A demolition contractor strips bathrooms, stairwells and cellars in occupied buildings, where hand breakers wear people out and larger machines cannot enter. It needs a small tracked demolition robot, remote-controlled, that drives in through the door and works a breaker at walls, floors and ceilings while the operator stands clear.

The contractor runs and repairs its own machines, so its fitter must reach wear parts with hand tools. Dust, water and falling rubble are normal, exhaust gas is not allowed, and a shift holds six hours of breaking. The robot must carry the hydraulic breakers already owned: four M12 screws on 126 x 112 mm, 12 to 27 L/min at 10 to 15 MPa.

The maker is a steel fabricator that welds laser-cut plate. Its deburring tumbler takes pieces up to 300 mm, and its press brake cannot fold deep channels.

| Need | Target or limit |
|---|---|
| Volume | 150 a year |
| Works cost | about EUR 30,000 |
| Narrowest doorway | 650 mm |
| Mass | 500 kg class without tool; 650 kg at most, ready to work |
| Door sill | 60 mm |
| Tool | up to 80 kg at full reach, without tipping |
| Chisel's reach | 2.5 m from the arm's turning centre; 3.0 m up |
| Working sector | 220 degrees |
| Push on the chisel | 1,500 N |
| Supply | 400 V, 16 A socket; 5.5 kW |
| Travel | 2 km/h; 20 degree ramp |
| Pull on any cable that snags | 300 N |
| Lost signal | stop command within 0.5 s |
| Electrical safety | EN 60204-1; stop to ISO 13849 PL d |

**Design reasoning**

**What the room and the tool demand**

I plan for 555 kg with breaker, or 5.4 kN, and size legs and drives for the 650 kg limit, 6.4 kN. Parts and oil now come to about 600 kg; the tipping sums keep the lower figure. The worst case for the arm is an 80 kg tool on its 8 kg holder, 2.0 m from the slewing axis. Masses of the sections are estimates.

**Power from a 16 A socket**

1. *Mains cable.* Steady breaking takes 22 L/min at 12 MPa: 4.4 kW of oil, 5.2 kW at the shaft at 85%. Six hours is 31 kWh; a battery at 0.15 kWh/kg would weigh about 200 kg, so it loses.
2. *5.5 kW motor, 8 cm3 gear pump.* 8 cm3 x 2,900 rpm gives 23 L/min before leakage. The motor draws 11 A. A 7.5 kW motor would take about 15 A and leave little for starting and controls. Pressures up to 18 MPa last only for a cylinder's stroke.

**Narrow to drive, wide to work**

3. *590 mm over the tracks.* This leaves 30 mm a side for steering through the door. The belly's lowest screw heads clear the floor by 71 mm.
4. *Four folding outriggers.* On tracks alone, with the arm sideways, the tipping line is 0.295 m out: 454 kg x 0.295 m = 134 kg m holds against about 190. The legs put it at 0.53 m: 240 against 158, a factor of 1.5. Stowed, they are 581 mm wide.
5. *Power pack low in the chassis; only a turret slews.* A slewing upper body would carry the hood's rear end 602 mm behind the axis, far outside the tracks. The motor's shaft lies 216 mm above the floor.

**Reaching floor and ceiling from one place**

6. *Three arm sections, 475, 720 and 560 mm.* Two sections and a tilting tool fix the arm's pose for each point and chisel angle. The third lets the arm pass an obstacle with the breaker still square to the wall.
7. *Reach cylinder on the turret.* It helps to carry the first section as well. It can have stroke left when the second section is at its limit, so steel stops end that swing. The raising stop can put 131 kN on the shoulder: two 40 x 40 mm bushes see 41 MPa.
8. *Slewing ring with 85 teeth, pinion with 17.* A welded block stops the turret at 122.5 degrees each way.

| Axis | Needs | Has |
|---|---|---|
| Track | 160 N m on the ramp | 300 N m; brake 400 |
| Leg | 3.2 kN to lift, two legs carrying all; up to about 4.7 kN to hold, with the tool out over a corner; nearly 6.4 + 1.5 = 7.9 kN when it also pushes upward there | 3.8 kN at the toe at 15 MPa, fully down; its load-holding valve bears only 5.3 kN at 21 MPa, so cylinder, valve and bracket must be enlarged to hold 1.3 x 7.9 = 10.3 kN, with the usual margin |
| Slew | 730 N m: 430 kg m2 started in 0.5 s, on a 5 degree slope | 900 N m; brake 400 x 5 |
| Arm 1, full reach | 1.5 kN m after the reach cylinder's help | 2,155 mm2 x 18 MPa x 59 mm = 2.3 kN m |
| Arm 2, full reach | 1.7 kN m | 1,963 mm2 x 18 MPa x 146 mm = 5.2 kN m |
| Arm 3, full reach | 0.8 kN m | 1,963 mm2 x 18 MPa x 63 mm = 2.2 kN m |
| Tool tilt | 0.25 kN m | 1.4 kN m in mid-range, about half at the ends |

**Oil and current through a turning joint**

9. *Arm valve on the turret.* On the chassis, its five sections would send ten lines through the ring. Now two pass, in a rotary union, and no hose is twisted between deck and turret.
10. *Slip ring with 18 ways of 5 A.* Fourteen are used. The coil supply, 3.5 A behind a 7 A fuse, takes two in parallel. The lamp has its own pair, so it stays lit after a stop.
11. *Hoses held away from the pack.* Twin clamps line the tub sides, and grommets line the wall openings. The arm bundle runs through a lined clamp on arm 2. Steel pipes feed the travel motors.
12. *Supply cable on a rear boom.* Two clamps take its pull before it reaches the box.

**Steel that a fabricator can make 150 times**

13. *Welded S355 plate for tub, turret and arm.* Cast sections would need patterns for every link; the cost aim rules them out. Arm sides are 10 mm on the first section and 8 mm on the others. Pivots are bored in line after welding.
14. *Legs in 5 mm S235.* They are too deep for the brake, so a U-die forms each channel in one stroke.
15. *Sprockets in 450 HB wear plate on 42CrMo4 hubs.* The recoil spring is set at 38 mm x 198 N/mm = 7.5 kN, above the 6.6 kN that the drive's peak puts on the idler in reverse.
16. *Covers from cheap moulds.* The hood is rotation-moulded HDPE, the front cover vacuum-formed ASA. Injection moulds would not pay at this volume.
17. *Bought units.* Cylinders, motors, pump, valves, slewing ring, union, tracks, bushes and breaker come from suppliers.

**Making**

- Plate: laser-cut, some of it folded, then welded in jigs. Small pieces are tumbled; longer ones that hands meet have edges broken on the mill or router.
- Leg, track-beam and boom ends, and long tub plates, are dressed by hand.
- Bosses are turned from hollow bar. Pivot pins are turned, induction-hardened, ground and zinc-plated.
- Ring seats and motor pilots are machined after welding, because welding moves them.
- The hood is opened on the router; the front cover is trimmed there.

**Assembly and service**

1. Weld, bore and paint; press in the bushes.
2. Bolt on the outriggers, then the track frames; fit the tracks.
3. Fit travel pipes, chassis valve, clamps, cooler, tank, slew drive and electrical box.
4. Fit deck and front cover, lower the turret and union, lift the power pack in from below, connect the chassis hoses and close the belly hatches.
5. Fit the hood, then pin on the arm sections and bolt on the breaker.
6. Fit the arm valve, hoop, boom and fender; finish the arm's hoses, fill and bleed.

For service, the cable clamps are opened, the hoop folds back 32 degrees and the hood lifts off after two wing screws. Belly hatches open on valve, pump and hose ends. Pins are greased through their heads.

**Check against the brief**

| Target | Verdict |
|---|---|
| 150 a year | Not shown: no piece needs a costly mould, but the welding and boring hours for three machines a week have to be worked out |
| Works cost | Not costed; welded plate, stock hydraulics and cheap moulds serve it, but parts and labour must be priced before release |
| 650 mm doorway | Met: 590 mm, legs stowed |
| 500 kg class | At risk: parts add up to about 546 kg without breaker, and the larger leg cylinders add about 11 kg; to be weighed; the buyer must say whether that still fits, as thinner plate needs new strength sums |
| 650 kg ready to work | Missed on paper with the heaviest tool: about 600 kg with breaker and oil, 640 kg with an 80 kg tool. A 63 mm leg cylinder weighs about 6.5 kg instead of 3.8 kg, so four add about 11 kg: 651 kg, before wider brackets and legs add their share. Other plates must lose that excess, with their strength reckoned again, or the buyer must allow more; to be weighed |
| 60 mm sill | Met: 71 mm |
| 80 kg tool | Missed on the legs' hold: with the tool out over a corner a leg needs 1.3 x 4.7 = 6.1 kN, and its valve gives way at 5.3 kN. Tipping is to be tested: estimated factor 1.5 with the feet at track level, about 1.25 with the legs fully down |
| Reach | Met with the 620 mm chisel: 2.8 m out, 3.3 m up |
| 220 degrees | Met: 245 |
| 1,500 N push | Missed for level work above about 1.9 m, and for upward pushes beyond about 1.4 m from the turning centre, where the machine could tip; missed too for upward pushes over a corner, where up to 7.9 kN stands on a leg whose valve bears 5.3 kN; the legs' grip is about 2.2 kN at a friction of 0.4. A load sensor on each leg must halt the arm before two feet lift and then let it only back off, and an interlock must allow raised legs only with the arm folded. Will the buyer accept less push there, 5.4 kN x 0.53 m / 3.0 m = 0.95 kN at the top? Longer legs need stronger cylinders |
| 400 V, 16 A, 5.5 kW | Current met in steady work: motor 11 A and controls about 1 A. The 5.2 kW for breaking rests on an assumed 85%, so shaft power is to be measured, and starting tried on a 16 A fuse |
| 2 km/h, 20 degree ramp | Speed met: 2.5 km/h. Drive force suffices; stability to be tested |
| 300 N cable pull | To be tested on the clamps |
| 0.5 s stop command | Met: relays open 0.3 s after signal loss |
| EN 60204-1, PL d | To be tested on the whole machine; separate earth studs and a two-channel stop are provided |
| Breaker fit | Met: the tool plate has the given pattern; 22 L/min at 11 MPa |
| Six hours of breaking | To be tested: oil temperature with the 2.5 kW cooler |
| Dust, water, rubble; no exhaust | No exhaust: the motor is electric. Protection isn't shown: box lid and turret have seals, but the hood is open above the stop button and radio. A rubble guard that leaves the button in reach and the fan its air has to be drawn there, and the seals tested with spray |
| Wear parts with hand tools | Partly shown: one screw holds each arm or leg pin, and the track slackens at a valve. Bushes need a puller, and a sprocket comes off only with its track frame; how a fitter supports and removes that has to be worked out |

The first machine is inspected at the fork guide's weld in each track beam's mouth and at the end of arm 1's front plate, where stress gathers; the fatigue life of both welds must be reckoned first. The valve coils have no current feedback, so fine arm speed will vary as the oil and coils warm; if trials show that this spoils the chisel's placing, the board needs current sensing.

The model that follows still lacks the stronger legs, their load sensors, the interlock and the hood's rubble guard. To hold 10.3 kN at 21 MPa, a leg cylinder needs 1,257 mm2 x 10.3 / 5.3 = 2,443 mm2, a bore of 56 mm; the next stock size is 63 mm. Its barrel, about 73 mm across, doesn't fit between bracket plates that stand 54 mm apart, and a bracket wide enough for it doesn't fit inside the leg. So bracket, leg and pins have to be drawn and reckoned together, and tried for room when stowed. For the sensors and the interlock, the loads that halt the arm, the leads and board inputs, and the way the controller learns that the arm is folded have to be worked out. Release waits for them, and for the buyer's word on push and mass.

design.py (build123d, millimetres) builds the pieces and their assembly, and ends with product, the parts list, where each made piece names the folder of its shop programs. Its other words: bodies: what moves as one, the first standing still; joins: how the copies of a body hold; joints: a tree, each at 0 in the pose drawn; stops: copies that meet at the end of a range; loops: pins that close a linkage; couples: gears, screws, belts and cables; rolls: how it runs on the floor; cables: drawn only; order: each copy with the way it comes from, and how far; show: about six seconds of the product at work; along: threaded on before the wire is fixed; digs: goes into the ground; yearly: how many are made in a year; spec: the ratings, loads, sizes and flows of such a product; drives: what moves each axis; tools: tool points with their payload. Part 1 of 6:

FILE: design.py
"""Cable-fed, electro-hydraulic demolition robot of the 500 kg class: two rubber tracks, four outriggers, a slewing
turret, a three-part arm and a hydraulic breaker. x runs forward, y to the left, z up."""

import functools
import math

from build123d import *


# ---------------------------------------------------------------- chassis
TUB_END, TUB_HALF, TUB_LOW, TUB_TOP, TUB_T, WALL_T = 432, 158, 84, 350, 8, 10  # inside of the end walls, outside of the side plates
WALL_FACE, TUB_IN = TUB_END + WALL_T, TUB_HALF - TUB_T
RAIL_W, RAIL_T, RAIL_L, BELLY_T, BELLY_HALF = 22, 12, 840, 6, 170  # belly plate and two service hatches on two rails
BELLY_Y = TUB_IN - RAIL_W / 2
BELLY_SCREWS, HATCH_SCREWS, HATCH_GAP = (-140, 140), (205, 400), 2
RAIL_HOLES = [*BELLY_SCREWS, *[end * x for end in (-1, 1) for x in HATCH_SCREWS]]
VENT_X, VENT_SLOT, VENT_PITCH, VENT_GRID = 300, (100, 10), (24, 116), (8, 2)  # in each hatch
WALL_KNEE, AIR_GAP_HALF, AIR_GAP_LOW = 224, 130, 338  # rear wall
OUTLET_Z, OUTLET_SLOT, OUTLET_PITCH, OUTLET_GRID = 314, (60, 10), (70, 20), (4, 3)  # the motor's cooling air leaves through the front wall
SIDE_VENT_AT, SIDE_VENT, SIDE_VENT_PITCH, SIDE_VENTS = (340, 306), (48, 8), 16, 3
# DIN 3015-3 twin clamps, groups 1 and 2: length, width, height, pitch and screw. They hold the hoses to the side plates, away from the power pack
SMALL_TWIN, LARGE_TWIN, SMALL_HOSE_D, LARGE_HOSE_D = (30, 36, 27, 20, 6), (30, 53, 30, 29, 8), 10, 15
LEG_CLAMPS, SLEW_CLAMPS, MAIN_CLAMPS = [(x, 262) for x in (-190, 45, 250)], [(x, 118) for x in (-170, 130)], [(x, 315) for x in (-150, -40)]
DECK_HALF, DECK_TOP, DECK_T, DECK_LIP = 250, 428, 4, 215
DECK_SEAM, SKIRT_END, WING_END = 45, 122, 385
DECK_PLATE_REAR = -76
DECK_SCREWS = [(x, y) for x in (-55, 25) for y in (-229, 229)]
PANEL_T, PANEL_LOW, PANEL_CORNER = 4, 288, 205
PANEL_SCREWS = [(y, z) for y in (-230, 230) for z in (373, 407)]
ARCH = [(150, DECK_TOP), (143, 495), (112, 548)]
GRILLE_Z, GRILLE_HALF, GRILLE_RIB, GRILLE_PITCH, GRILLE_SLOT, GRILLE_ROWS = 437, 140, 102, 14.5, 8, 7
GRILLE_FIRST, GRILLE_BAR, GRILLE_RIB_STEP, GRILLE_EDGE_STEP = 14, 10, 7.5, 6
STAND_X, STAND_L, STAND_HALF, STAND_TOP, STAND_WINDOW = -361, 138, 201, 613, 90

# ---------------------------------------------------------------- tracks
TRACK_Y, TRACK_W, TRACK_PITCH, TRACK_LINKS = 230, 130, 72, 27
BELT_T, LUG_H, HORN_H = 26, 14, 18
WHEEL_R, SPROCKET_TEETH, TOOTH_H, SPROCKET_T, SPROCKET_X = 110, 10, 18, 20, -295
WHEEL_Z = WHEEL_R + BELT_T + LUG_H
WHEEL_BASE = (TRACK_LINKS - SPROCKET_TEETH) * TRACK_PITCH / 2
IDLER_X = SPROCKET_X + WHEEL_BASE
IDLER_HOLES, IDLER_HOLE_D, IDLER_HOLE_R = 12, 25, 75
TREAD_W, ROLLER_D, ROLLER_X = 40, 70, (-95, 112)  # rollers
ROLLER_Z = BELT_T + LUG_H + ROLLER_D / 2
BEARING_BORE, BEARING_RACE, BEARING_D, BEARING_W, BEARING_GRIP = 20, 28.6, 47, 14, 0.02  # 6204-2RS in an N7 seat, on a k5 axle
AXLE_L, AXLE_COLLAR, AXLE_TAP, AXLE_DRILL, SPACER_L, SPACER_WALL = 77, 26, 20, 26, 18, 2.5
BEAM_HALF, BEAM_LOW, BEAM_TOP, BEAM_T, BEAM_REAR, BEAM_FRONT = 52, 123, 212, 5, -222, 172
FLOOR_T, FLOOR_REAR, MUD_WINDOW = 10, -155, (-36, 56, -34, 34)
FORK_T, FORK_NOSE, FORK_LOW, FORK_TOP = 8, 378, BEAM_LOW + FLOOR_T, 201
FORK_TAIL, FORK_CLAMP_X = -60, -30  # its tail slides deep in the beam, and has a hole that holds it on the mill
FORK_BACK, FORK_BACK_T, FORK_BACK_HOLE = 152, 15, 25
FORK_HOLE = (280, 176, 12)  # takes a bar that draws the fork out
JACK_X, JACK_Z, JACK_T = -135, 167, 12  # abutment of the track adjuster
JACK_FACE, JACK_VALVE_X, JACK_VALVE_HOLE = JACK_X + JACK_T / 2, -100, 16  # its valve stands on the beam, under the track
JACK_L = FORK_BACK + FORK_BACK_T - JACK_FACE
# ISO 10243, 198 N/mm: 7.5 kN as fitted, over the 6.6 kN that the drive puts on the idler in reverse, and 11.9 kN at the end of its stroke
RECOIL_D, RECOIL_BORE, RECOIL_FREE, RECOIL_FITTED, RECOIL_STROKE, RECOIL_WASHER_T = 63, 38, 203, 165, 22, 5
MOTOR_SEAT_Y, MOTOR_SEAT_T = 194, 12  # the travel motor's flange lies on its inner face
SEAT_POST_R, SEAT_POST_ANGLE, SEAT_POST_D, SEAT_POST_LEDGE = 66, 48, 30, 4  # two posts beside the flange's rear ear bolt the seat's free end to the tub
SEAT_POST_L, SEAT_POST_TAP, SEAT_POST_DRILL = MOTOR_SEAT_Y - TUB_HALF, 22, 28
TRAVEL_TURN, TRAVEL_PIPE_D, TRAVEL_PIPE_BEND, PIPE_WALL = 15, 10, 20, 1.5  # its ports are turned up toward the valve, and joined to it by steel pipes
YOKE_T, YOKE_SCREW = 6, 44
PAD_BOLTS = [(-135, 148), (-75, 182), (45, 148), (105, 182)]
PAD_T, PAD_AT, PAD_SIZE, PAD_SLOT = TRACK_Y - BEAM_HALF - TUB_HALF, (-15, 165), (284, 70), (76, 30)
SPOKES, SPOKE_SLOT_R, SPOKE_SLOT = 4, 66, (62, 38)
HUB_D, HUB_L, HUB_BORE_L, HUB_RECESS_D = 56, 58, 50, 40
HUB_SHOULDER_D = 68  # the sprocket is clamped against it for welding
ORBIT_BOLT, ORBIT_PILOT, ORBIT_FLANGE = 53.2, 82.55, 16  # SAE A two-bolt flange
PILOT_BORE = 82.6
ORBIT_SHAFT, ORBIT_SHOULDER, ORBIT_D, ORBIT_FLATS, ORBIT_L = 32, 13, 88, 74, 188
KEY_W, KEY_HEIGHT, KEY_L = 10, 3, 45  # DIN 6885 key, 10 x 8
HUB_BORE, KEYWAY_DEPTH = ORBIT_SHAFT + 0.02, ORBIT_SHAFT / 2 + KEY_HEIGHT + 0.3
HUB_SHOULDER_L = TRACK_Y - SPROCKET_T / 2 - MOTOR_SEAT_Y - ORBIT_SHOULDER

# ---------------------------------------------------------------- outriggers
BRACKET_X, BRACKET_HALF, BRACKET_T, BRACKET_TOP = 550, 37, 10, 284
NECK_Z, NECK_W, NECK_H, NECK_WALL, LASHING_D = 236, 120, 80, 6, 40
HOSE_SLOT_Z, HOSE_SLOT, GROMMET_T, GROMMET_LIP = 235, (94, 48, 12), 2, 3  # in both end walls and both brackets, each with a grommet
FLANGE_T, FLANGE_HALF, FLANGE_LOW, BRACKET_TOP_T = 15, 102, 178, 6
NECK_L = BRACKET_X - BRACKET_HALF - WALL_FACE - FLANGE_T
RAMP_X, RAMP_ANGLE, RAMP_L, RAMP_HALF, WAIST_HALF, TOP_HALF = -46, 26, 60, 95, 37, 74
FLANGE_BOLTS = [(y, z) for y in (-82, 82) for z in (198, 248)]
LEG_Y, LEG_ANGLE, LEG_HALF, LEG_T, LEG_BEND, LEG_WEB = 140, -39, 51, 5, 5, 133
LEG_ROOT, LEG_TIP, LEG_LOBE, LEG_PIN = 17, 430, 38, (344, 90)
TOE, TOE_R, HEEL, SOLE_START = (428, 88), 22, (345, 38), 140
LEG_Z = TOE_R - TOE[0] * math.sin(math.radians(LEG_ANGLE)) - TOE[1] * math.cos(math.radians(LEG_ANGLE))
HAND_HOLE_AT, HAND_HOLE = (80, 92), (48, 26)
EAR_Z, EAR_R, COLLAR_T = 323, 23, 6
LEG_RANGE = (-15, 101)  # fully down, the toes are 93 below the tracks; stowed, they stand inside them

# ---------------------------------------------------------------- slewing ring and turret
SLEW_X, SLEW_RANGE = 150, (-122.5, 122.5)
RING_PLATE_T, RING_PLATE_BORE, RING_PLATE_KNEE, RING_PLATE_TAIL = 20, 154, -90, (-140, 65)
STOP_R, STOP_W, STOP_T, STOP_BLOCK_R, STOP_LAND = 64, 60, 25, 80, 8  # slew stop and the block that it meets
SEAT_DEPTH, SEAT_PLAY, INNER_SEAT_D, OUTER_SEAT_BORE = 3, 0.06, 256, 240  # faced seats, whose rims centre the races
CLAMPING_D, RING_PLATE_CLAMPS = 6.6, [(x, y) for x in (-70, 250) for y in (-135, 135)]  # holes that hold the plate on the mill
RING_PLATE_TOP = TUB_TOP + RING_PLATE_T
RING_Z = RING_PLATE_TOP - SEAT_DEPTH
RING_BORE, RACE_D, RING_PILOT, RING_H, RING_STEP = 170, 250, 324, 44, 6
INNER_BOLT_R, OUTER_BOLT_R, RING_BOLTS = 105, 145, 12
MODULE, RING_TEETH, PINION_TEETH, PINION_W, PINION_HUB, BACKLASH, ROOT_R = 4, 85, 17, 40, 52, 0.3, 2
PINION_X = SLEW_X + MODULE * (RING_TEETH + PINION_TEETH) / 2
TURRET_Z, TURRET_R, TURRET_T = RING_Z + RING_STEP + RING_H - SEAT_DEPTH, 165, 15
TURRET_TOP = TURRET_Z + TURRET_T
CHEEK_HALF, CHEEK_T, CHEEK_FOOT, TURRET_BORE = 73, 12, 128, 90
TURRET_OPENING_R, COVER_MOUTH = TURRET_R + 3, 182  # in deck plate and front cover; the cover's mouth slides over the plate's ears
RIM_W, RIM_H, SKIRT_R, SKIRT_T, SEAL_W = 8, 10, 186, 3, 6.5  # a skirt on a raised rim roofs the gap round the turret, and a V-ring under it shuts it
RACE_NIPPLE_ANGLE, GREASE_BLOCK_X, GREASE_BLOCK, GREASE_BLOCK_Z = 120, 397, (46, 20, 30), 20  # grease points of the raceway and of the pinion
SWIVEL_D, SWIVEL_LOW, SWIVEL_PORT_Z, SWIVEL_PORT_ANGLE, SWIVEL_LEAD_ANGLE = 60, 318, 335, 116, 40  # rotary union in the middle of the ring
SWIVEL_FLANGE_T, SWIVEL_SCREW_R, SWIVEL_HEAD, SWIVEL_LUG_AT, SWIVEL_LUG_D = 8, 58, (50, 64, 45), -35, 18
SLIP_RINGS, SLIP_PITCH, SLIP_CHAMBER_D, SLIP_CHAMBER_WALL = 18, 2.5, 80, 3.5  # its slip ring; the brush chamber passes the turret plate's bore
SLIP_CHAMBER_L = SLIP_RINGS * SLIP_PITCH + 2 * SLIP_CHAMBER_WALL
FEED_ANGLE, FEED_R, FEED_Z, FEED_HALF, FEED_PIPE_D = 240, 200, 458, 17, 12  # two pipes run from it to the upright hose ends
FEED_BRACKET_R, FEED_BRACKET_T, FEED_HOLE, FEED_SLOT_X, FEED_SLOT, FEED_SHELF_X = 128, 5, 18, -39, (72, 26), -32
HOSE_GUARD_AT, HOSE_GUARD_ANGLE, HOSE_GUARD_FOOT, HOSE_GUARD_TURN, HOSE_GUARD_L = (-5, 454), 131, 99, 96, 315
FOOT, LIFT_BASE, REACH_BASE = (10, 530), (-120, 520), (155, 505)  # pins in the turret, from the slewing axis
SHELF_Y, SHELF_T, SHELF_TOP, SHELF_EDGE = -86, 8, 744, -165
SHELF_HEEL, SHELF_HALF, SHELF_KNEE, RIB_LOW = -60, 84, 560, 472
SHELF_SCREWS = [(-85, -148), (35, -148)]
SECTION_W, VALVE_END, VALVE_D, VALVE_H = 28, 14, 62, 66  # sectional valves
ARM_VALVE_X, ARM_VALVE_Z, ARM_SECTIONS = -26, 660, 5
BASE_VALVE_Z, BASE_SECTIONS = 295, 7
COVER_REAR, COVER_FRONT, COVER_Y, COVER_INNER, COVER_LOW, COVER_T = -112, 70, -175, -72, 596, 4
LOUVRES, LOUVRE_AT, LOUVRE_SIZE, LOUVRE_STEP = 4, (-32, 712), (92, 17), (8, -30)
LAMP_Y, LAMP_Z, GUARD_NOSE, GUARD_HALF = -130, 668, 190, 62
GUARD_LOW, GUARD_PITCH, GUARD_SLOT, GUARD_NOSE_SLOT = LAMP_Z - 53, 22, 14, 10

# ---------------------------------------------------------------- arm; (u, v) run along and across each section
ARM1_L, ARM1_ANGLE, ARM1_HALF, ARM1_T, ARM1_RANGE = 475, 120, 59, 10, (-92, 8)
ARM1_HEEL, ARM1_WEB, ARM_WEB = (488, 88), 6, 5
ARM1_BACK, ARM1_FRONT = [(34, 12), (410, 36)], [(34, -33), (380, -29)]  # cross plates
ARM2_L, ARM2_ANGLE, ARM2_HALF, ARM2_T, ARM2_RANGE = 720, 34.5, 47, 8, (-45, 48)
ARM2_TOP, ARM2_UNDER = 46, -28
ARM2_HOLLOW, LUG_R = (78, -70, 42), 30
SHOULDER_R, SHOULDER_COLLAR_R = 42, 38  # both eyes, and the collars that widen the fork: the raising stop loads this pivot with 131 kN
ARM2_TAIL = [(-12, 40), (-56, 26), (-62, 0)]  # behind the shoulder; its underside meets the raising stop
ARM_STOP_W, RAISE_STOP_R, FOLD_STOP_AT = 40, 45, 35  # bars across the first section, which end the second one's swing
LIFTING_RING_AT = (275, 24)  # over the folded machine's centre of mass
ARM2_ROOF = [(20, 33), (108, ARM2_TOP - 8), (635, ARM2_TOP - 8)]
ARM2_FLOOR = [(32, -22), (628, -22), (628, ARM2_TOP - 8)]  # its end is folded up to the roof, and closes the box behind the elbow
DOUBLER_T, DOUBLER_LEDGE, DOUBLER_TAIL, DOUBLER_FULL = 8, 3, 500, 560  # the elbow fork bears the slew drive's 1.7 kN m of twist
REACH_LUG, DIP_LUG = (176, -71), (275, -63)
ARM3_L, ARM3_ANGLE, ARM3_HALF, ARM3_T, ARM3_RANGE = 560, -40.5, 37, 8, (-30, 85)
ARM3_HEEL, ARM3_EAR, ROCKER_PIVOT = (80, -78), (40, 92), (490, -40)
ARM3_BACK, ARM3_FRONT = [(32, -23), (462, -50)], [(60, 39), (500, -3)]  # cross plates
ROCKER_L, ROCKER_ANGLE, ROCKER_EYE = 200, 116, (134, 22)
LINKAGE_HALF, LINKAGE_T, LINK_T = 51, 12, 20
TOOL_ANGLE, TOOL_EYE, TOOL_RANGE = -8, (35, 122), (-120, 20)
HOLDER_U, HOLDER_T, BREAKER_V = 72, 15, 58
BREAKER_BOLTS = [(y, v) for y in (-63, 63) for v in (-56, 56)]
BREAKER_L, BREAKER_FLANGE, CHISEL_D, CHISEL_OUT, CHISEL_STROKE = 400, 20, 40, 620, 20
COUPLING_U, COUPLING_Y, COUPLING_V, COUPLING_T, ROOF_T = 572, -84, (20, -18), 6, 4
ROOF_L, ROOF_HALF, ROOF_EDGE, ROOF_DROP = 104, 84, 112, 14
CLAMP_U, CLAMP_W, CLAMP_LOW, CLAMP_DEPTH, GUARD_T = 240, 36, -17, 30, 3
CLAMP_SCREWS, CLAMP_SCREW_V, LINER_T = (-9, 9), -36, 5
BOSS_25, BOSS_30, BOSS_40 = (50, 28), (58, 34), (64, 44)  # outside, and H7 seat of the bush
# ISO 4379 form F, series 1: bore, outside, length, and the flange's diameter and thickness
BUSH_25, BUSH_30, BUSH_40 = (25, BOSS_25[1], 25, 31, 1.5), (30, BOSS_30[1], 30, 38, 2), (40, BOSS_40[1], 40, 48, 2)
BUSH_GRIP, BOSS_30_SUNK = 0.05, 0.5  # s6 outside; the large bosses end below their side plates, so that every flange has 0.5 of play in its fork
PIN_PLAY, PIN_FLOAT, PIN_HEAD, KEEPER_D, KEEPER_T = 0.06, 0.5, 5, 38, 3  # the keeper seats on the pin, so it cannot draw a fork shut
ARM2_PIN_FLOAT = 1.5  # the second section's width scatters by 0.7 either way, with its plates and their welding
PIN_HEAD_D, PIN_FLAT, SHOULDER_KEEPER_D = {25: 38, 30: 46, 40: 54}, {25: 14, 30: 16.5, 40: 21.5}, 48
LOCK_W, PIN_LOCK_L, EAR_LOCK_L, PIN_LOCK_PLAY = 10, 26, 30, 0.2  # a block on the fork lies against a flat of the head, so a pin turns only in its greased bushes
PIN_TAP, PIN_DRILL, NIPPLE_TAP, GREASE_D, GREASE_OUTLET = 16, 21, 8, 5, 4
RELIEF_R, RELIEF_DEPTH = 1, 0.5  # round groove under the head, for the grinding wheel

# The ends of their strokes stop the legs, the first and third sections and the tool.
# Cylinders: bore, rod, closed length, stroke, (pin, width) of the barrel's eye and of the rod's, the neck behind the barrel's eye, and from there to the valve
LEG_CYLINDER = (40, 25, 259, 168, (25, 2 * (BRACKET_HALF - BRACKET_T) - 1), (25, 2 * (LEG_HALF - LEG_T) - 1), 4, 98)
LIFT_CYLINDER = (63, 35, 416, 193, (30, 2 * (ARM1_HALF - ARM1_T) - 1), (30, 2 * (CHEEK_HALF - CHEEK_T) - 1), 35, 6)
REACH_CYLINDER = (50, 30, 398, 276, (30, 2 * (CHEEK_HALF - CHEEK_T) - 1), (30, 2 * (ARM2_HALF - ARM2_T) - 1), 8, 18)
DIP_CYLINDER = (50, 30, 349, 189, (30, 2 * (ARM2_HALF - ARM2_T) - 1), (25, 2 * (ARM3_HALF - ARM3_T) - 1), 8, 6)
TILT_CYLINDER = (40, 25, 350, 191, (25, 2 * (ARM3_HALF - ARM3_T) - 1), (25, 2 * (LINKAGE_HALF - LINKAGE_T) - 1), 8, 6)
ROD_GUARD_FROM, ROD_GUARD_L, ROD_GUARD_HALF, ROD_GUARD_SCREWS, ROD_GUARD_PAD = 88, 205, 30, (110, 270), 36

# ---------------------------------------------------------------- power pack
MOTOR_X, MOTOR_H, MOTOR_KEY = 85, 112, (8, 3)  # IEC 112, feet and FF215 flange
MOUNT_D, MOUNT_H = 50, 20
MOTOR_Z = TUB_LOW + MOUNT_H + MOTOR_H
MOTOR_FEET = [(x, y) for x in (-210, -70) for y in (-95, 95)]
MOTOR_FLANGE_D, MOTOR_FLANGE_T, MOTOR_BOLT_R, MOTOR_SPIGOT, MOTOR_SHAFT, MOTOR_FOOT_T = 250, 12, 107.5, 180, 28, 14
BELL_L, BELL_FLANGE, PUMP_PILOT, PUMP_SHAFT, PUMP_KEY = 110, 14, 36.5, 18, (6, 2.5)
PUMP_BOLTS = [(y, z) for y in (-35.75, 35.75) for z in (-48, 48)]  # group 2 pump, 71.5 x 96
TANK_X, TANK_L, TANK_HALF, TANK_H, TANK_T, TANK_LID_T, TANK_FLOOR_T = -212, 170, 180, 240, 3, 8, 5
TANK_SCREWS = [(x, y) for x in (-30, 60) for y in (-199, 199)]
FILTER_AT, FILTER_SCREW, FILLER_AT, SENSOR_AT = (10, -90), 45, (15, 22), (30, 115)
CLEANING_D, TANK_COVER_D, TANK_COVER_SCREW_R, TANK_COVER_SCREWS, TANK_GASKET_T, TANK_GASKET_GAP = 96, 132, 57, 6, 1.5, 1.25
BAFFLE_X, BAFFLE_END, BAFFLE_H = 48, 90, 180
SUCTION_AT, SUMP_AT, DRAIN_AT = (-112, 30), (-55, 55), (95, 128)  # in the tank's front, in its floor, and in the rear wall
STUB_D, STUB_WALL, STUB_L = 22, 2, 38  # for ISO 8434-1 cutting rings, 22L
COOLER_Z, COOLER_W, COOLER_H, COOLER_D, COOLER_EAR = 468, 230, 190, 45, 4
COOLER_SCREWS = [(y, z) for y in (-146, 146) for z in (-83, -55)]

# ---------------------------------------------------------------- electrical box
BOX_X, BOX_Z, BOX_L, BOX_HALF, BOX_H, BOX_T, GASKET_T, GASKET_GAP = -335, 628, 150, 180, 136, 2, 3, 2
LID_Z = BOX_H + GASKET_GAP
BOX_FLANGE, LEDGE_W = 21, 9  # the gasket's seat, at the ends and along the sides
BOX_MOUNTS = [(x, y) for x in (-57, 31) for y in (-85, 85)]
LID_SCREWS = [(x, y) for x in (-50, 50) for y in (-168, 168)]
GLAND_D, GLAND_X, FLOOR_GLANDS, LID_GLANDS = 20, -58, (-158, -126, 126, 158), [(-48, -62), (-47, 95)]
DIN_X, DIN_Y, DIN_L, DIN_SCREWS = 0, -77, 194, (-65, 65)
BOARD_AT, BOARD_SIZE, BOARD_T, STANDOFF_H = (6, 96), (100, 150), 1.6, 10
BOARD_HOLES = [(x, y) for x in (-45, 45) for y in (-60, 0, 60)]
BOARD_PLUGS = {"supply": (29, -66), "stop": (10, -66), "radio": (-8, -66), "tether": (-26, -66), "chassis": (-32, -34), "turret": (-32, 4), "oil": (-24, 68), "fan": (-4, 68)}
SWITCH_AT, STOP_AT, RADIO_AT, RADIO_SCREW = (-62, 72), (46, -104), (5, 36), 52
BOX_EARTHS = {"supply": (-104, 36), "motor": (-135, 112), "lid": (-104, 112), "chassis": (-70, 22)}  # EN 60204-1: one stud for each protective conductor
LID_EARTH, STAND_EARTH, EARTH_PAD_D = (-20, -120), (-60, 50), 20  # the sheet is left bare round every stud, on both sides
EARTH_WASHER_T, EARTH_LUG_T, EARTH_LUG_L, EARTH_LUG_D = 0.7, 0.8, 20, 5
RAIL_NUTS, RADIO_NUTS = [(DIN_X, DIN_Y + y) for y in DIN_SCREWS], [(RADIO_AT[0], RADIO_AT[1] + y) for y in (-RADIO_SCREW, RADIO_SCREW)]
CLINCH_HOLE, LIMITER_D = 5.4, 8  # blind self-clinching nuts M4, which keep the box shut; rings that set the gasket's squeeze

# ---------------------------------------------------------------- hood, front cover and cable boom
HOOD_REAR, HOOD_CROWN, HOOD_HALF, HOOD_H, HOOD_LEAN, HOOD_T = -452, -325, 243, 374, 3, 4
HOOD_CREASE, HOOD_STEP = 264, 7
HOOD_SKIRT, SKIRT_STEP = 96, 3
HOOD_BEAD, HOOD_SEAM, BEAD_R, BEAD_H = [(-400, 18), (-215, 18)], [(-212, 145), (-136, 46)], 12, 2  # on both sides
HOOD_CORNER, HOOD_EDGE, HOOD_CROWN_ARC, HOOD_SWEEP_ARC = 42, 36, (142, -42), (442, -40)  # radii; arcs as radius and angle
HOOD_HATCH = (-398, -190, 130)  # rear, front, half width
REAR_WINDOW = (-62, 273, 138, 56)  # centre and size
SIDE_WINDOW = [(-366, 302, 8), (-289, 278, 8), (-329, 283, 44), (-362, 315, 12)]  # an arch over a sloping sill: centres and radii
CATCH_X, CATCH_Z, LOCATOR_X, LOCATOR_PLAY, LUG_T = -150, 20, -390, 0.7, 6
NOSE_X, NOSE_HALF, NOSE_LOW, NOSE_TOP, NOSE_T, NOSE_R, NOSE_DRAFT = 449, 245, 355, DECK_TOP + DECK_T, 3, 16, 3  # its walls lean to leave the forming tool
NOSE_POSTS = [(x, y) for x in (95, 340) for y in (-200, 200)]
NOSE_NIPPLE_Z, NOSE_NIPPLE_HOLE = RING_PLATE_TOP + GREASE_BLOCK_Z - NOSE_LOW, 12
HOOP_AT, HOOP_LEAN, HOOP_D, HOOP_WALL, HOOP_H, HOOP_TAIL, HOOP_BEND = (-232, 365), 10.5, 34, 3, 500, 45, 85
HOOP_FLANGE_D, HOOP_FLANGE_T, HOOP_SCREWS = 120, 6, [(-42, 20), (38, 20)]
HOOP_STOP = (-17, -47)  # a screw that meets the deck's underside when the hoop is folded back by 32 degrees
BOOM_T, BOOM_W, BOOM_SCREW, BOOM_STEP, BOOM_TIP = 10, 50, 22, 44, 70
GRIP_X, MAINS_D, TETHER_D = (-138, -172), 13, 6  # twin clamps under the boom, which take the cables' pull
BOOM_PATH = [(-505, BOOM_TIP), (-452, BOOM_TIP), (-412, BOOM_STEP), (-262, BOOM_STEP), (-200, 0), (36, 0)]
FENDER_D, FENDER_BAR, FENDER_TURN, FENDER_HOOK, FENDER_BEND = 20, 75, 88, 25, 22  # it ends below the sweep of the arm
FENDER_TOP, FENDER_ANGLE = (77, 477), -54
STAY_L, STAY_AT, TIE_L, TIE_ANGLE, FOOT_AT = 205, 85, 125, 46, 66
FENDER_PLATE, FENDER_PAD_T, FENDER_SCREWS = (-36, 36, -30, 30, 8), 10, [(-20, -18), (20, 18)]

CLEAR = {3: 3.4, 4: 4.5, 6: 6.6, 8: 9, 10: 11, 12: 13.5, 20: 20.5}
NUT_HOLE = {6: 8, 8: 10.5}  # for the spigot of a DIN 929 weld nut
LEAD_IN = 0.5
WELD_GAP, WELD_PREP = 0.4, 3  # on the diameter, round a boss in its plate; and the boss's chamfer, which is welded full and dressed flush


# ================================================================ geometry
def link(point, angle):
    """A frame in the arm's plane: its x points up from the level by angle."""
    return Location((point[0], 0, point[1]), (0, -angle, 0))


def spot(frame, uv, y=0):
    return (frame * Pos(uv[0], y, uv[1])).position


def way(frame, direction):
    return (frame * Pos(*direction)).position - frame.position


def aim(at, z, x=None):
    return Plane(origin=at, x_dir=x, z_dir=z).location


def circle_of(r, count, start=0):
    return [(r * math.cos(a := math.radians(start + 360 * k / count)), r * math.sin(a)) for k in range(count)]


def contour(*circles):
    """The face inside tangents drawn anticlockwise round circles (x, y, r); r < 0 is a hollow, r = 0 a corner."""
    pairs = list(zip(circles, circles[1:] + circles[:1]))
    ways = [math.atan2(b[1] - a[1], b[0] - a[0]) + math.asin((a[2] - b[2]) / math.dist(a[:2], b[:2])) for a, b in pairs]
    on = lambda c, w: Vector(c[0] + c[2] * math.sin(w), c[1] - c[2] * math.cos(w))
    edges = []
    for k, (c, following) in enumerate(pairs):
        before, after = ways[k - 1], ways[k]
        if c[2]:
            turn = (after - before) % math.tau if c[2] > 0 else -((before - after) % math.tau)
            edges.append(Edge.make_three_point_arc(on(c, before), on(c, before + turn / 2), on(c, after)))
        edges.append(Edge.make_line(on(c, after), on(following, after)))
    return Face(Wire(edges))


def mirrored(half):
    """A contour that is even about x = 0, from its right half."""
    return contour(*half, *[(-x, y, r) for x, y, r in reversed(half)])


def folded(path, t, r):
    """The section of a sheet that lies to the left of path, t thick, bent to an inside radius r."""
    points = [Vector(p) for p in path]
    normals = [Vector(a.Y - b.Y, b.X - a.X).normalized() for a, b in zip(points, points[1:])]
    bends = []
    for p, a, b in zip(points[1:], normals, normals[1:]):
        radius = r + t if a.cross(b).Z > 0 else -r
        centre = p + (a + b) * (radius / (1 + a.dot(b)))
        bends.append((centre.X, centre.Y, radius))
    corner = lambda p: (p.X, p.Y, 0)
    return contour(corner(points[0]), *bends, corner(points[-1]), corner(points[-1] + normals[-1] * t),
                   *[(x, y, t - radius) for x, y, radius in reversed(bends)], corner(points[0] + normals[0] * t))


def gear_outline(teeth, thinning):
    """Involute teeth of 20 degrees, one of them on +x."""
    pitch, angle = MODULE * teeth / 2, math.radians(20)
    base, tip, root = pitch * math.cos(angle), pitch + MODULE, pitch - 1.25 * MODULE
    involute = lambda a: math.tan(a) - a
    half = lambda r: (math.pi * MODULE / 2 - thinning) / (2 * pitch) + involute(angle) - involute(math.acos(min(base / r, 1)))
    at = lambda r, a: Vector(r * math.cos(a), r * math.sin(a))
    low = max(base, root)
    radii = [low + (tip - low) * (k / 5) ** 1.5 for k in range(6)]
    foot, edges = half(low) + (ROOT_R / root if low > root else 0), []
    for k in range(teeth):
        mid, step = k * math.tau / teeth, math.tau / teeth
        edges += [Edge.make_spline([at(r, mid + side * half(r)) for r in radii]) for side in (-1, 1)]
        edges.append(Edge.make_three_point_arc(at(tip, mid - half(tip)), at(tip, mid), at(tip, mid + half(tip))))
        edges.append(Edge.make_three_point_arc(at(root, mid + foot), at(root, mid + step / 2), at(root, mid + step - foot)))
        if low > root:  # the hob leaves a radius at the root
            for side in (-1, 1):
                knee = at(root + ROOT_R, mid + side * half(low))
                edges += [Edge.make_line(at(low, mid + side * half(low)), knee), Edge.make_tangent_arc(knee, -knee, at(root, mid + side * foot))]
    return Face(Wire(edges))


def plate(outline, t, holes=(), plane=Plane.XZ, bores=()):
    """A flat plate that lies evenly about plane, with round holes (x, y, d), and H7 bores that have a lead-in on both sides."""
    with BuildPart() as piece:
        with BuildSketch(plane):
            add(outline)
            for x, y, d in holes:
                with Locations((x, y)):
                    Circle(d / 2, mode=Mode.SUBTRACT)
        extrude(amount=t / 2, both=True)
        for x, y, d in bores:
            with Locations(*[plane.location * Pos(x, y) * Rot(turn, 0, 0) * Pos(0, 0, t / 2) for turn in (0, 180)]):
                CounterSinkHole(d / 2, d / 2 + LEAD_IN, t, 90)
    return piece.part


def oblong(x0, x1, y0, y1, r=0):
    return contour((x0 + r, y0 + r, r), (x1 - r, y0 + r, r), (x1 - r, y1 - r, r), (x0 + r, y1 - r, r))


def sized(places, d):
    return [(*p, d) for p in places]


def turned(profile):
    """A solid of revolution about z from its half section (r, z)."""
    with BuildPart() as piece:
        with BuildSketch(Plane.XZ):
            Polygon(*profile, align=None)
        revolve(axis=Axis.Z)
    return piece.part


UP = (Align.CENTER, Align.CENTER, Align.MIN)
DOWN = (Align.CENTER, Align.CENTER, Align.MAX)

# ---------------------------------------------------------------- where the links stand
SIDES = (-1, 1)  # right, left
TURRET = Pos(SLEW_X, 0, 0)
INNER_BOLTS, OUTER_BOLTS = (circle_of(r, RING_BOLTS, 180 / RING_BOLTS) for r in (INNER_BOLT_R, OUTER_BOLT_R))
RACE_NIPPLES, SWIVEL_SCREWS = circle_of(OUTER_BOLT_R, 2, RACE_NIPPLE_ANGLE), circle_of(SWIVEL_SCREW_R, 2)
FEED = TURRET * Rot(0, 0, FEED_ANGLE)
ARM1 = TURRET * link(FOOT, ARM1_ANGLE)
ARM2 = ARM1 * link((ARM1_L, 0), ARM2_ANGLE - ARM1_ANGLE)
ARM3 = ARM2 * link((ARM2_L, 0), ARM3_ANGLE - ARM2_ANGLE)
ARM2_FOLDED, ARM2_RAISED = (link((ARM1_L, 0), ARM2_ANGLE - ARM1_ANGLE + end) for end in ARM2_RANGE)  # in the first section's frame
LUG_RUN = Vector(REACH_LUG) - Vector(ARM2_HOLLOW[:2])
LUG_FLANK = math.degrees(math.atan2(LUG_RUN.Y, LUG_RUN.X) - math.asin((ARM2_HOLLOW[2] + LUG_R) / LUG_RUN.length))
FOLD_STOP = ARM2_FOLDED * link(REACH_LUG, LUG_FLANK) * Pos(-FOLD_STOP_AT, 0, -LUG_R - STOP_T / 2)
RAISE_STOP = ARM2_RAISED * Pos(-RAISE_STOP_R - STOP_T / 2, 0, -ARM_STOP_W / 2)
ROCKER = ARM3 * link(ROCKER_PIVOT, ROCKER_ANGLE)
TOOL = ARM3 * link((ARM3_L, 0), TOOL_ANGLE - ARM3_ANGLE)
LINK_RUN = spot(TOOL, TOOL_EYE) - spot(ROCKER, (ROCKER_L, 0))
LINK_L = LINK_RUN.length
LINK = aim(spot(ROCKER, (ROCKER_L, 0)), LINK_RUN.cross(Vector(0, 1, 0)), LINK_RUN)
BREAKER = TOOL * aim((HOLDER_U + HOLDER_T, 0, BREAKER_V), (1, 0, 0), (0, 1, 0))
BRACKETS = [Pos(-BRACKET_X, 0, 0) * Rot(0, 0, 180), Pos(BRACKET_X, 0, 0)]  # rear, front; x points outward
LEG_PLANES = [Pos(end * BRACKET_X, 0, 0) * Rot(0, 0, 90 * side) for end in (-1, 1) for side in SIDES]
LEGS = [plane * link((LEG_Y, LEG_Z), LEG_ANGLE) for plane in LEG_PLANES]
TRACKS = [Pos(0, side * TRACK_Y, 0) for side in SIDES]
SEAT_POSTS = [(SPROCKET_X + x, WHEEL_Z + z) for s in SIDES for x, z in circle_of(SEAT_POST_R, 1, 180 - TRAVEL_TURN + s * SEAT_POST_ANGLE)]  # upper, lower
PACK = Pos(MOTOR_X, 0, MOTOR_Z)
TANK = Pos(TANK_X, 0, TUB_TOP)
BOX = Pos(BOX_X, 0, BOX_Z)
HOOP = link(HOOP_AT, HOOP_LEAN)
BOOM = Pos(spot(HOOP, (0, HOOP_H)) + (0, 0, HOOP_D / 2 + BOOM_T))
FENDER_Y = -DECK_HALF - HOOP_FLANGE_T - FENDER_D / 2
FENDER = Pos(0, FENDER_Y, 0) * link(FENDER_TOP, FENDER_ANGLE)
FENDER_KNEE = spot(FENDER, (FENDER_BAR, FENDER_BEND))
TIE = Pos(0, FENDER_Y, 0) * link((FENDER_KNEE.X, FENDER_KNEE.Z), TIE_ANGLE) * Pos(-FENDER_BEND - FENDER_D / 2 - TIE_L, 0, 0)
STAY = TIE * link((TIE_L - STAY_AT, FENDER_D / 2), 90)
FENDER_FOOT = Pos(spot(TIE, (TIE_L - STAY_AT, FOOT_AT), FENDER_D / 2 + HOOP_FLANGE_T))


# ================================================================ chassis weldment
def make_tub_side():
    with BuildSketch() as windows:
        with Locations((SPROCKET_X, WHEEL_Z)):  # the travel motor's body goes through here
            Circle(ORBIT_D / 2 + 2)
            Rectangle(ORBIT_FLATS + 4, 2 * ORBIT_D, rotation=-TRAVEL_TURN, mode=Mode.INTERSECT)
        with Locations(SIDE_VENT_AT), GridLocations(SIDE_VENT_PITCH, 1, SIDE_VENTS, 1):
            SlotOverall(*SIDE_VENT, rotation=90)
    holes = [*sized(PAD_BOLTS + SEAT_POSTS, CLEAR[12]), *sized(LEG_CLAMPS + SLEW_CLAMPS, 6), *sized(MAIN_CLAMPS, 8)]
    return plate(oblong(-TUB_END, TUB_END, TUB_LOW, TUB_TOP) - windows.sketch, TUB_T, holes)


def slotted(outline, room=0):
    """With the slot that lets the outriggers' hoses through."""
    wide, high, r = HOSE_SLOT
    with BuildSketch() as sketch:
        add(outline)
        with Locations((0, HOSE_SLOT_Z)):
            RectangleRounded(wide + 2 * room, high + 2 * room, r + room, mode=Mode.SUBTRACT)
    return sketch.sketch


def valve_screws(sections):
    return [s * (sections * SECTION_W + VALVE_END) / 2 for s in SIDES]


def make_front_wall():
    with BuildSketch() as outline:
        add(slotted(oblong(-TUB_HALF, TUB_HALF, TUB_LOW, TUB_TOP)))
        with Locations((0, OUTLET_Z)), GridLocations(*OUTLET_PITCH, *OUTLET_GRID):
            SlotOverall(*OUTLET_SLOT, mode=Mode.SUBTRACT)
    return plate(outline.sketch, WALL_T, sized(FLANGE_BOLTS, CLEAR[12]), Plane.YZ)


def make_rear_wall():
    """Its ears close the deck and take the grille panel; cooling air passes between them."""
    half = [(TUB_HALF, TUB_LOW, 0), (TUB_HALF, WALL_KNEE, 0), (DECK_HALF, TUB_TOP, 0), (DECK_HALF, DECK_TOP, 0), (AIR_GAP_HALF, DECK_TOP, 0), (AIR_GAP_HALF - 15, AIR_GAP_LOW + 15, -15)]
    holes = [*sized(FLANGE_BOLTS, CLEAR[12]), *sized(PANEL_SCREWS, 8), *[(y, COOLER_Z + z, 8) for y, z in COOLER_SCREWS], *[(y, BASE_VALVE_Z, 8) for y in valve_screws(BASE_SECTIONS)]]
    return plate(slotted(mirrored(half)), WALL_T, [*holes, (*DRAIN_AT, STUB_D + WELD_GAP)], Plane.YZ)


def make_belly_rail():
    return plate(oblong(-RAIL_L / 2, RAIL_L / 2, -RAIL_W / 2, RAIL_W / 2), RAIL_T, [(x, 0, 8) for x in RAIL_HOLES], Plane.XY)


def make_belly_plate():
    """Carries the power pack."""
    holes = [*[(x, s * BELLY_Y, CLEAR[8]) for x in BELLY_SCREWS for s in SIDES], *[(MOTOR_X + x, y, CLEAR[10]) for x, y in MOTOR_FEET]]
    return plate(oblong(-BELLY_HALF, BELLY_HALF, -TUB_HALF, TUB_HALF, 6), BELLY_T, holes, Plane.XY)


def make_belly_hatch():
    """The rear one opens on the valve and the travel motors, and lets the motor's air in; the front one opens on pump and slew motor, and lets it out."""
    with BuildSketch() as outline:
        add(oblong(BELLY_HALF + HATCH_GAP, WALL_FACE, -TUB_HALF, TUB_HALF, 6))
        with Locations((VENT_X, 0)), GridLocations(*VENT_PITCH, *VENT_GRID):
            SlotOverall(*VENT_SLOT, rotation=90, mode=Mode.SUBTRACT)
    return plate(outline.sketch, BELLY_T, [(x, s * BELLY_Y, CLEAR[8]) for x in HATCH_SCREWS for s in SIDES], Plane.XY)


def stop_wedge(margin):
    """The sector that the slew stop leaves free, widened by margin."""
    flank = [Vector(r, STOP_W / 2 - margin).rotate(Axis.Z, SLEW_RANGE[1]) for r in (STOP_R - STOP_T - STOP_LAND - 2 * margin, RING_PLATE_BORE)]
    return contour(*[(p.X, p.Y, 0) for p in flank], *[(p.X, -p.Y, 0) for p in reversed(flank)])


def make_ring_plate():
    """Seat and spigot of the slewing ring, and seat of the slew motor's SAE A pilot; a tongue in its bore carries the slew block, and its notch holds the rotary union's housing still."""
    front, half, motor = WALL_FACE - SLEW_X - 4, TUB_HALF - 4, PINION_X - SLEW_X
    with BuildSketch() as outline:
        side = [(front, half), (RING_PLATE_KNEE, half), RING_PLATE_TAIL]
        Polygon(*side, *[(x, -y) for x, y in reversed(side)], align=None)
        with BuildSketch(mode=Mode.SUBTRACT):
            Circle(RING_PLATE_BORE / 2)
            add(stop_wedge(STOP_LAND), mode=Mode.SUBTRACT)
            Circle(SWIVEL_D / 2 + 3)
            with Locations((SWIVEL_LUG_AT, 0)):
                Circle(SWIVEL_LUG_D / 2 + 1)
    holes = [*[(motor, s * ORBIT_BOLT, 12) for s in SIDES], *sized(INNER_BOLTS, 10), *sized(RING_PLATE_CLAMPS, CLAMPING_D)]
    with BuildPart() as piece:
        add(plate(outline.sketch, RING_PLATE_T, holes, Plane.XY, [(motor, 0, PILOT_BORE)]))
        add(tube(RING_BORE - SEAT_PLAY, INNER_SEAT_D, RING_PLATE_T / 2 - SEAT_DEPTH, RING_PLATE_T / 2), mode=Mode.SUBTRACT)
    return piece.part


def make_slew_block():
    """Stands inside the ring, and stops the turret both ways."""
    with BuildSketch() as outline:
        Circle(STOP_BLOCK_R)
        add(stop_wedge(0), mode=Mode.INTERSECT)
        Circle(TURRET_BORE / 2 + 2, mode=Mode.SUBTRACT)
    return plate(outline.sketch, STOP_T, plane=Plane.XY)


def make_grease_block():
    """Leads grease from a nipple in the front cover's nose onto the pinion, which spreads it over the ring's teeth."""
    with BuildPart() as piece:
        Box(*GREASE_BLOCK, align=(Align.MIN, Align.CENTER, Align.MIN))
        with Locations(aim((GREASE_BLOCK[0], 0, GREASE_BLOCK_Z), (1, 0, 0))):
            Hole(GREASE_D / 2)
            Hole(3, NIPPLE_TAP)
    return piece.part

def deck_side(side):
    """Mudguard, skirt and the lip that the hood stands on."""
    low, flat = TUB_TOP - DECK_T, DECK_HALF - 2 * DECK_T
    with BuildPart() as piece:
        with BuildSketch(Plane.YZ.offset(-TUB_END)):
            add(folded([(TUB_HALF, low), (DECK_HALF, low), (DECK_HALF, DECK_TOP), (DECK_LIP, DECK_TOP)], DECK_T, DECK_T))
        extrude(amount=TUB_END + WING_END)
        with BuildSketch(Plane.XZ):
            Polygon((DECK_SEAM, DECK_TOP + 1), (DECK_SEAM, DECK_TOP - 10), (SKIRT_END, TUB_TOP + 8), (WING_END, TUB_TOP + 8), (WING_END, DECK_TOP + 1), align=None)
        extrude(amount=-DECK_HALF, mode=Mode.SUBTRACT)
        with BuildSketch(Plane.XY.offset(low)):
            Polygon((SKIRT_END, DECK_HALF), (SKIRT_END, flat - 4), (WING_END - 20, flat - 4), (WING_END, flat - 24), (WING_END, DECK_HALF), align=None)
        extrude(amount=20, mode=Mode.SUBTRACT)
        with Locations(*[(x, y, DECK_TOP) for x, y in DECK_SCREWS if y > 0], *[(x, y, TUB_TOP) for x, y in NOSE_POSTS if y > 0]):
            Cylinder(NUT_HOLE[6] / 2, DECK_T, align=DOWN, mode=Mode.SUBTRACT)
        with Locations(*[(TANK_X + x, y, TUB_TOP) for x, y in TANK_SCREWS if y > 0]):
            Cylinder(NUT_HOLE[8] / 2, DECK_T, align=DOWN, mode=Mode.SUBTRACT)
        with BuildSketch(Plane.XZ.offset(-DECK_HALF)):
            with Locations(*[(HOOP_AT[0] + x, HOOP_AT[1] + z) for x, z in HOOP_SCREWS]):
                Circle(NUT_HOLE[8] / 2)
            if side < 0:
                with Locations((FENDER_FOOT.position.X, FENDER_FOOT.position.Z)), Locations(*FENDER_SCREWS):
                    Circle(CLEAR[8] / 2)
        extrude(amount=DECK_T, mode=Mode.SUBTRACT)
        if side < 0:
            mirror(about=Plane.XZ, mode=Mode.REPLACE)
    return piece.part


def make_right_deck():
    return deck_side(-1)


def make_left_deck():
    return deck_side(1)


def make_box_stand():
    with BuildPart() as piece:
        with BuildSketch(Plane.YZ):
            add(folded([(STAND_HALF, TUB_TOP), (STAND_HALF, STAND_TOP), (-STAND_HALF, STAND_TOP), (-STAND_HALF, TUB_TOP)], DECK_T, DECK_T))
        extrude(amount=STAND_L / 2, both=True)
        with BuildSketch(Plane.XZ):
            add(oblong(-STAND_WINDOW / 2, STAND_WINDOW / 2, TUB_TOP + 40, STAND_TOP - 32, 20))
        extrude(amount=STAND_HALF, both=True, mode=Mode.SUBTRACT)
        with BuildSketch(Plane.XY.offset(STAND_TOP)):
            with Locations(*[(BOX_X - STAND_X + x, y) for x, y in BOX_MOUNTS]):
                Circle(NUT_HOLE[6] / 2)
            with Locations(STAND_EARTH):
                Circle(CLEAR[6] / 2)
            with Locations(*[(BOX_X - STAND_X + GLAND_X, s * sum(FLOOR_GLANDS[2:]) / 2) for s in SIDES]):
                SlotCenterToCenter(FLOOR_GLANDS[3] - FLOOR_GLANDS[2], 30, rotation=90)
        extrude(amount=-DECK_T, mode=Mode.SUBTRACT)
    return piece.part


def make_hood_lug():
    foot = (HOOD_T + LUG_T) * math.tan(math.radians(HOOD_LEAN))
    return plate(contour((-20, foot, 0), (20, foot, 0), (0, CATCH_Z, 14)), LUG_T, [(0, CATCH_Z, 6)])


def make_deck_plate():
    """With the front cover it makes one level face round the turret, for the seal's lip."""
    with BuildPart() as piece:
        with BuildSketch():
            add(oblong(DECK_PLATE_REAR, DECK_SEAM, -DECK_HALF + 6, DECK_HALF - 6, 4))
            add(oblong(DECK_PLATE_REAR, SLEW_X - 0.5, 0.5 - COVER_MOUTH, COVER_MOUTH - 0.5, 3.5))
            with Locations((SLEW_X, 0)):
                Circle(TURRET_OPENING_R, mode=Mode.SUBTRACT)
            with Locations(*DECK_SCREWS):
                Circle(CLEAR[6] / 2, mode=Mode.SUBTRACT)
        extrude(amount=DECK_T)
    return piece.part


def make_grille_panel():
    half = [(PANEL_CORNER, PANEL_LOW, 0), (DECK_HALF, TUB_TOP, 0), (DECK_HALF, DECK_TOP, 0), *sized(ARCH, 0)]
    with BuildPart() as piece:
        with BuildSketch(Plane.YZ):
            add(mirrored(half))
            with Locations(*PANEL_SCREWS):
                Circle(CLEAR[8] / 2, mode=Mode.SUBTRACT)
            for row in range(GRILLE_ROWS):
                rise, rib = GRILLE_FIRST + row * GRILLE_PITCH, GRILLE_RIB - row * GRILLE_RIB_STEP
                for inner, outer in ((GRILLE_FIRST / 2, rib - GRILLE_BAR / 2), (rib + GRILLE_BAR / 2, GRILLE_HALF - row * GRILLE_EDGE_STEP)):
                    with Locations(*[(s * (inner + outer) / 2, GRILLE_Z + t * rise) for s in SIDES for t in SIDES]):
                        SlotOverall(outer - inner, GRILLE_SLOT, mode=Mode.SUBTRACT)
        extrude(amount=-PANEL_T)
    return piece.part


# ================================================================ track units; y = 0 is the middle of the track
def make_track_beam():
    with BuildPart() as piece:
        with BuildSketch(Plane.YZ.offset(BEAM_REAR)):
            add(folded([(BEAM_HALF, BEAM_LOW), (BEAM_HALF, BEAM_TOP), (-BEAM_HALF, BEAM_TOP), (-BEAM_HALF, BEAM_LOW)], BEAM_T, BEAM_T))
        extrude(amount=BEAM_FRONT - BEAM_REAR)
        with BuildSketch(Plane.XY.offset(BEAM_TOP)):  # the sprocket runs in this slot
            with Locations((BEAM_REAR, 0)):
                SlotOverall(116, SPROCKET_T + 10)
        extrude(amount=-BEAM_T, mode=Mode.SUBTRACT)
        with Locations((JACK_VALVE_X, 0, BEAM_TOP)):
            Hole(JACK_VALVE_HOLE / 2, BEAM_T)
    return piece.part


def make_beam_floor():
    half = BEAM_HALF - BEAM_T
    with BuildPart() as piece:
        with BuildSketch():
            add(oblong(FLOOR_REAR, BEAM_FRONT, -half, half))
            add(oblong(*MUD_WINDOW, 10), mode=Mode.SUBTRACT)  # dirt falls out from under the recoil spring
            with Locations(*[(x + s * YOKE_SCREW, 0) for x in ROLLER_X for s in SIDES]):
                Circle(4, mode=Mode.SUBTRACT)
        extrude(amount=FLOOR_T)
    return piece.part


def make_fork_guide():
    return plate(oblong(FORK_TAIL - 10, BEAM_FRONT, -42, 42), BEAM_T, plane=Plane.XY)


def make_jack_plate():
    half, top = BEAM_HALF - BEAM_T, BEAM_TOP - BEAM_T
    outline = contour((-half, BEAM_LOW + 15, 0), (half, BEAM_LOW + 15, 0), (half - 6, top - 6, 6), (6 - half, top - 6, 6))
    return plate(outline, JACK_T, [(0, JACK_Z, CLEAR[12])], Plane.YZ)


def make_motor_seat():
    """Part of the track frame, so that sprocket and idler stay in line; it takes the travel motor's SAE A pilot and flange."""
    roof, front = BEAM_TOP - BEAM_T, JACK_X - JACK_T / 2
    bolts = [(SPROCKET_X + x, WHEEL_Z + z) for x, z in circle_of(ORBIT_BOLT, 2, -TRAVEL_TURN)]
    upper, lower = sized(SEAT_POSTS, SEAT_POST_D / 2 + SEAT_POST_LEDGE)
    outline = contour(upper, (*bolts[1], 20), lower, (SPROCKET_X, WHEEL_Z, roof - WHEEL_Z), (FLOOR_REAR - 15, FORK_LOW, 0), (front, FORK_LOW, 0), (front, roof, 0), (BEAM_REAR - 15, roof + 60, -60))
    return plate(outline, MOTOR_SEAT_T, sized(bolts, 12), bores=[(SPROCKET_X, WHEEL_Z, PILOT_BORE)])


def make_seat_post():
    """The origin is its tapped end, which the welding jig holds in one plane with the beam's pad."""
    with BuildPart() as piece:
        Cylinder(SEAT_POST_D / 2, SEAT_POST_L, align=DOWN)
        chamfer(piece.edges().filter_by(GeomType.CIRCLE), LEAD_IN)
        Hole(6, SEAT_POST_TAP)
        Hole(10.2 / 2, SEAT_POST_DRILL)
    return piece.part


def make_beam_pad():
    with BuildPart() as piece:
        with BuildSketch(Plane.XZ):
            with Locations(PAD_AT):
                RectangleRounded(*PAD_SIZE, 10)
                SlotOverall(*PAD_SLOT, mode=Mode.SUBTRACT)
            with Locations(*PAD_BOLTS):
                Circle(6, mode=Mode.SUBTRACT)
        extrude(amount=PAD_T / 2, both=True)
    return piece.part


def make_fork_side():
    outline = contour((FORK_TAIL, FORK_LOW, 0), (FORK_NOSE - 40, FORK_LOW + 40, 40), (FORK_NOSE - 10, FORK_TOP - 10, 10), (FORK_TAIL, FORK_TOP, 0))
    return plate(outline, FORK_T, [(IDLER_X, WHEEL_Z, CLEAR[10]), (FORK_CLAMP_X, JACK_Z, CLEAR[10]), FORK_HOLE])


def make_fork_back():
    """The recoil spring bears on it, and it slides on the adjuster's guide rod."""
    return plate(oblong(-AXLE_L / 2, AXLE_L / 2, FORK_LOW + 2, FORK_TOP - 2), FORK_BACK_T, [(0, JACK_Z, FORK_BACK_HOLE)], Plane.YZ)


def make_roller_yoke():
    """Its origin is on the roller's axis."""
    half, top, reach = AXLE_L / 2 + YOKE_T, BEAM_LOW - ROLLER_Z, YOKE_SCREW + 13
    with BuildPart() as piece:
        with BuildSketch(Plane.YZ):
            add(folded([(half, -20), (half, top), (-half, top), (-half, -20)], YOKE_T, 8))
        extrude(amount=reach, both=True)
        with BuildSketch(Plane.XZ):
            add(contour((-reach, top, 0), (-reach, top - 30, 0), (-14, -8, 10), (14, -8, 10), (reach, top - 30, 0), (reach, top, 0)))
            Circle(CLEAR[10] / 2, mode=Mode.SUBTRACT)
        extrude(amount=half, both=True, mode=Mode.INTERSECT)
        with Locations(*[(s * YOKE_SCREW, 0, top) for s in SIDES]):
            Hole(CLEAR[8] / 2, YOKE_T)
    return piece.part


def wheel_profile(r):
    """Two seats for 6204 bearings, with a shoulder between them."""
    face, seat, shoulder = TREAD_W / 2, (BEARING_D - BEARING_GRIP) / 2, TREAD_W / 2 - BEARING_W
    half = [(seat - 3, shoulder), (seat, shoulder), (seat, face - 0.5), (seat + 0.5, face), (r - 2, face), (r, face - 2)]
    return [*[(x, -z) for x, z in half], *reversed(half)]


def make_roller():
    return turned(wheel_profile(ROLLER_D / 2))


def make_idler():
    with BuildPart() as piece:
        add(turned(wheel_profile(WHEEL_R)))
        with PolarLocations(IDLER_HOLE_R, IDLER_HOLES):
            Hole(IDLER_HOLE_D / 2)
    return piece.part
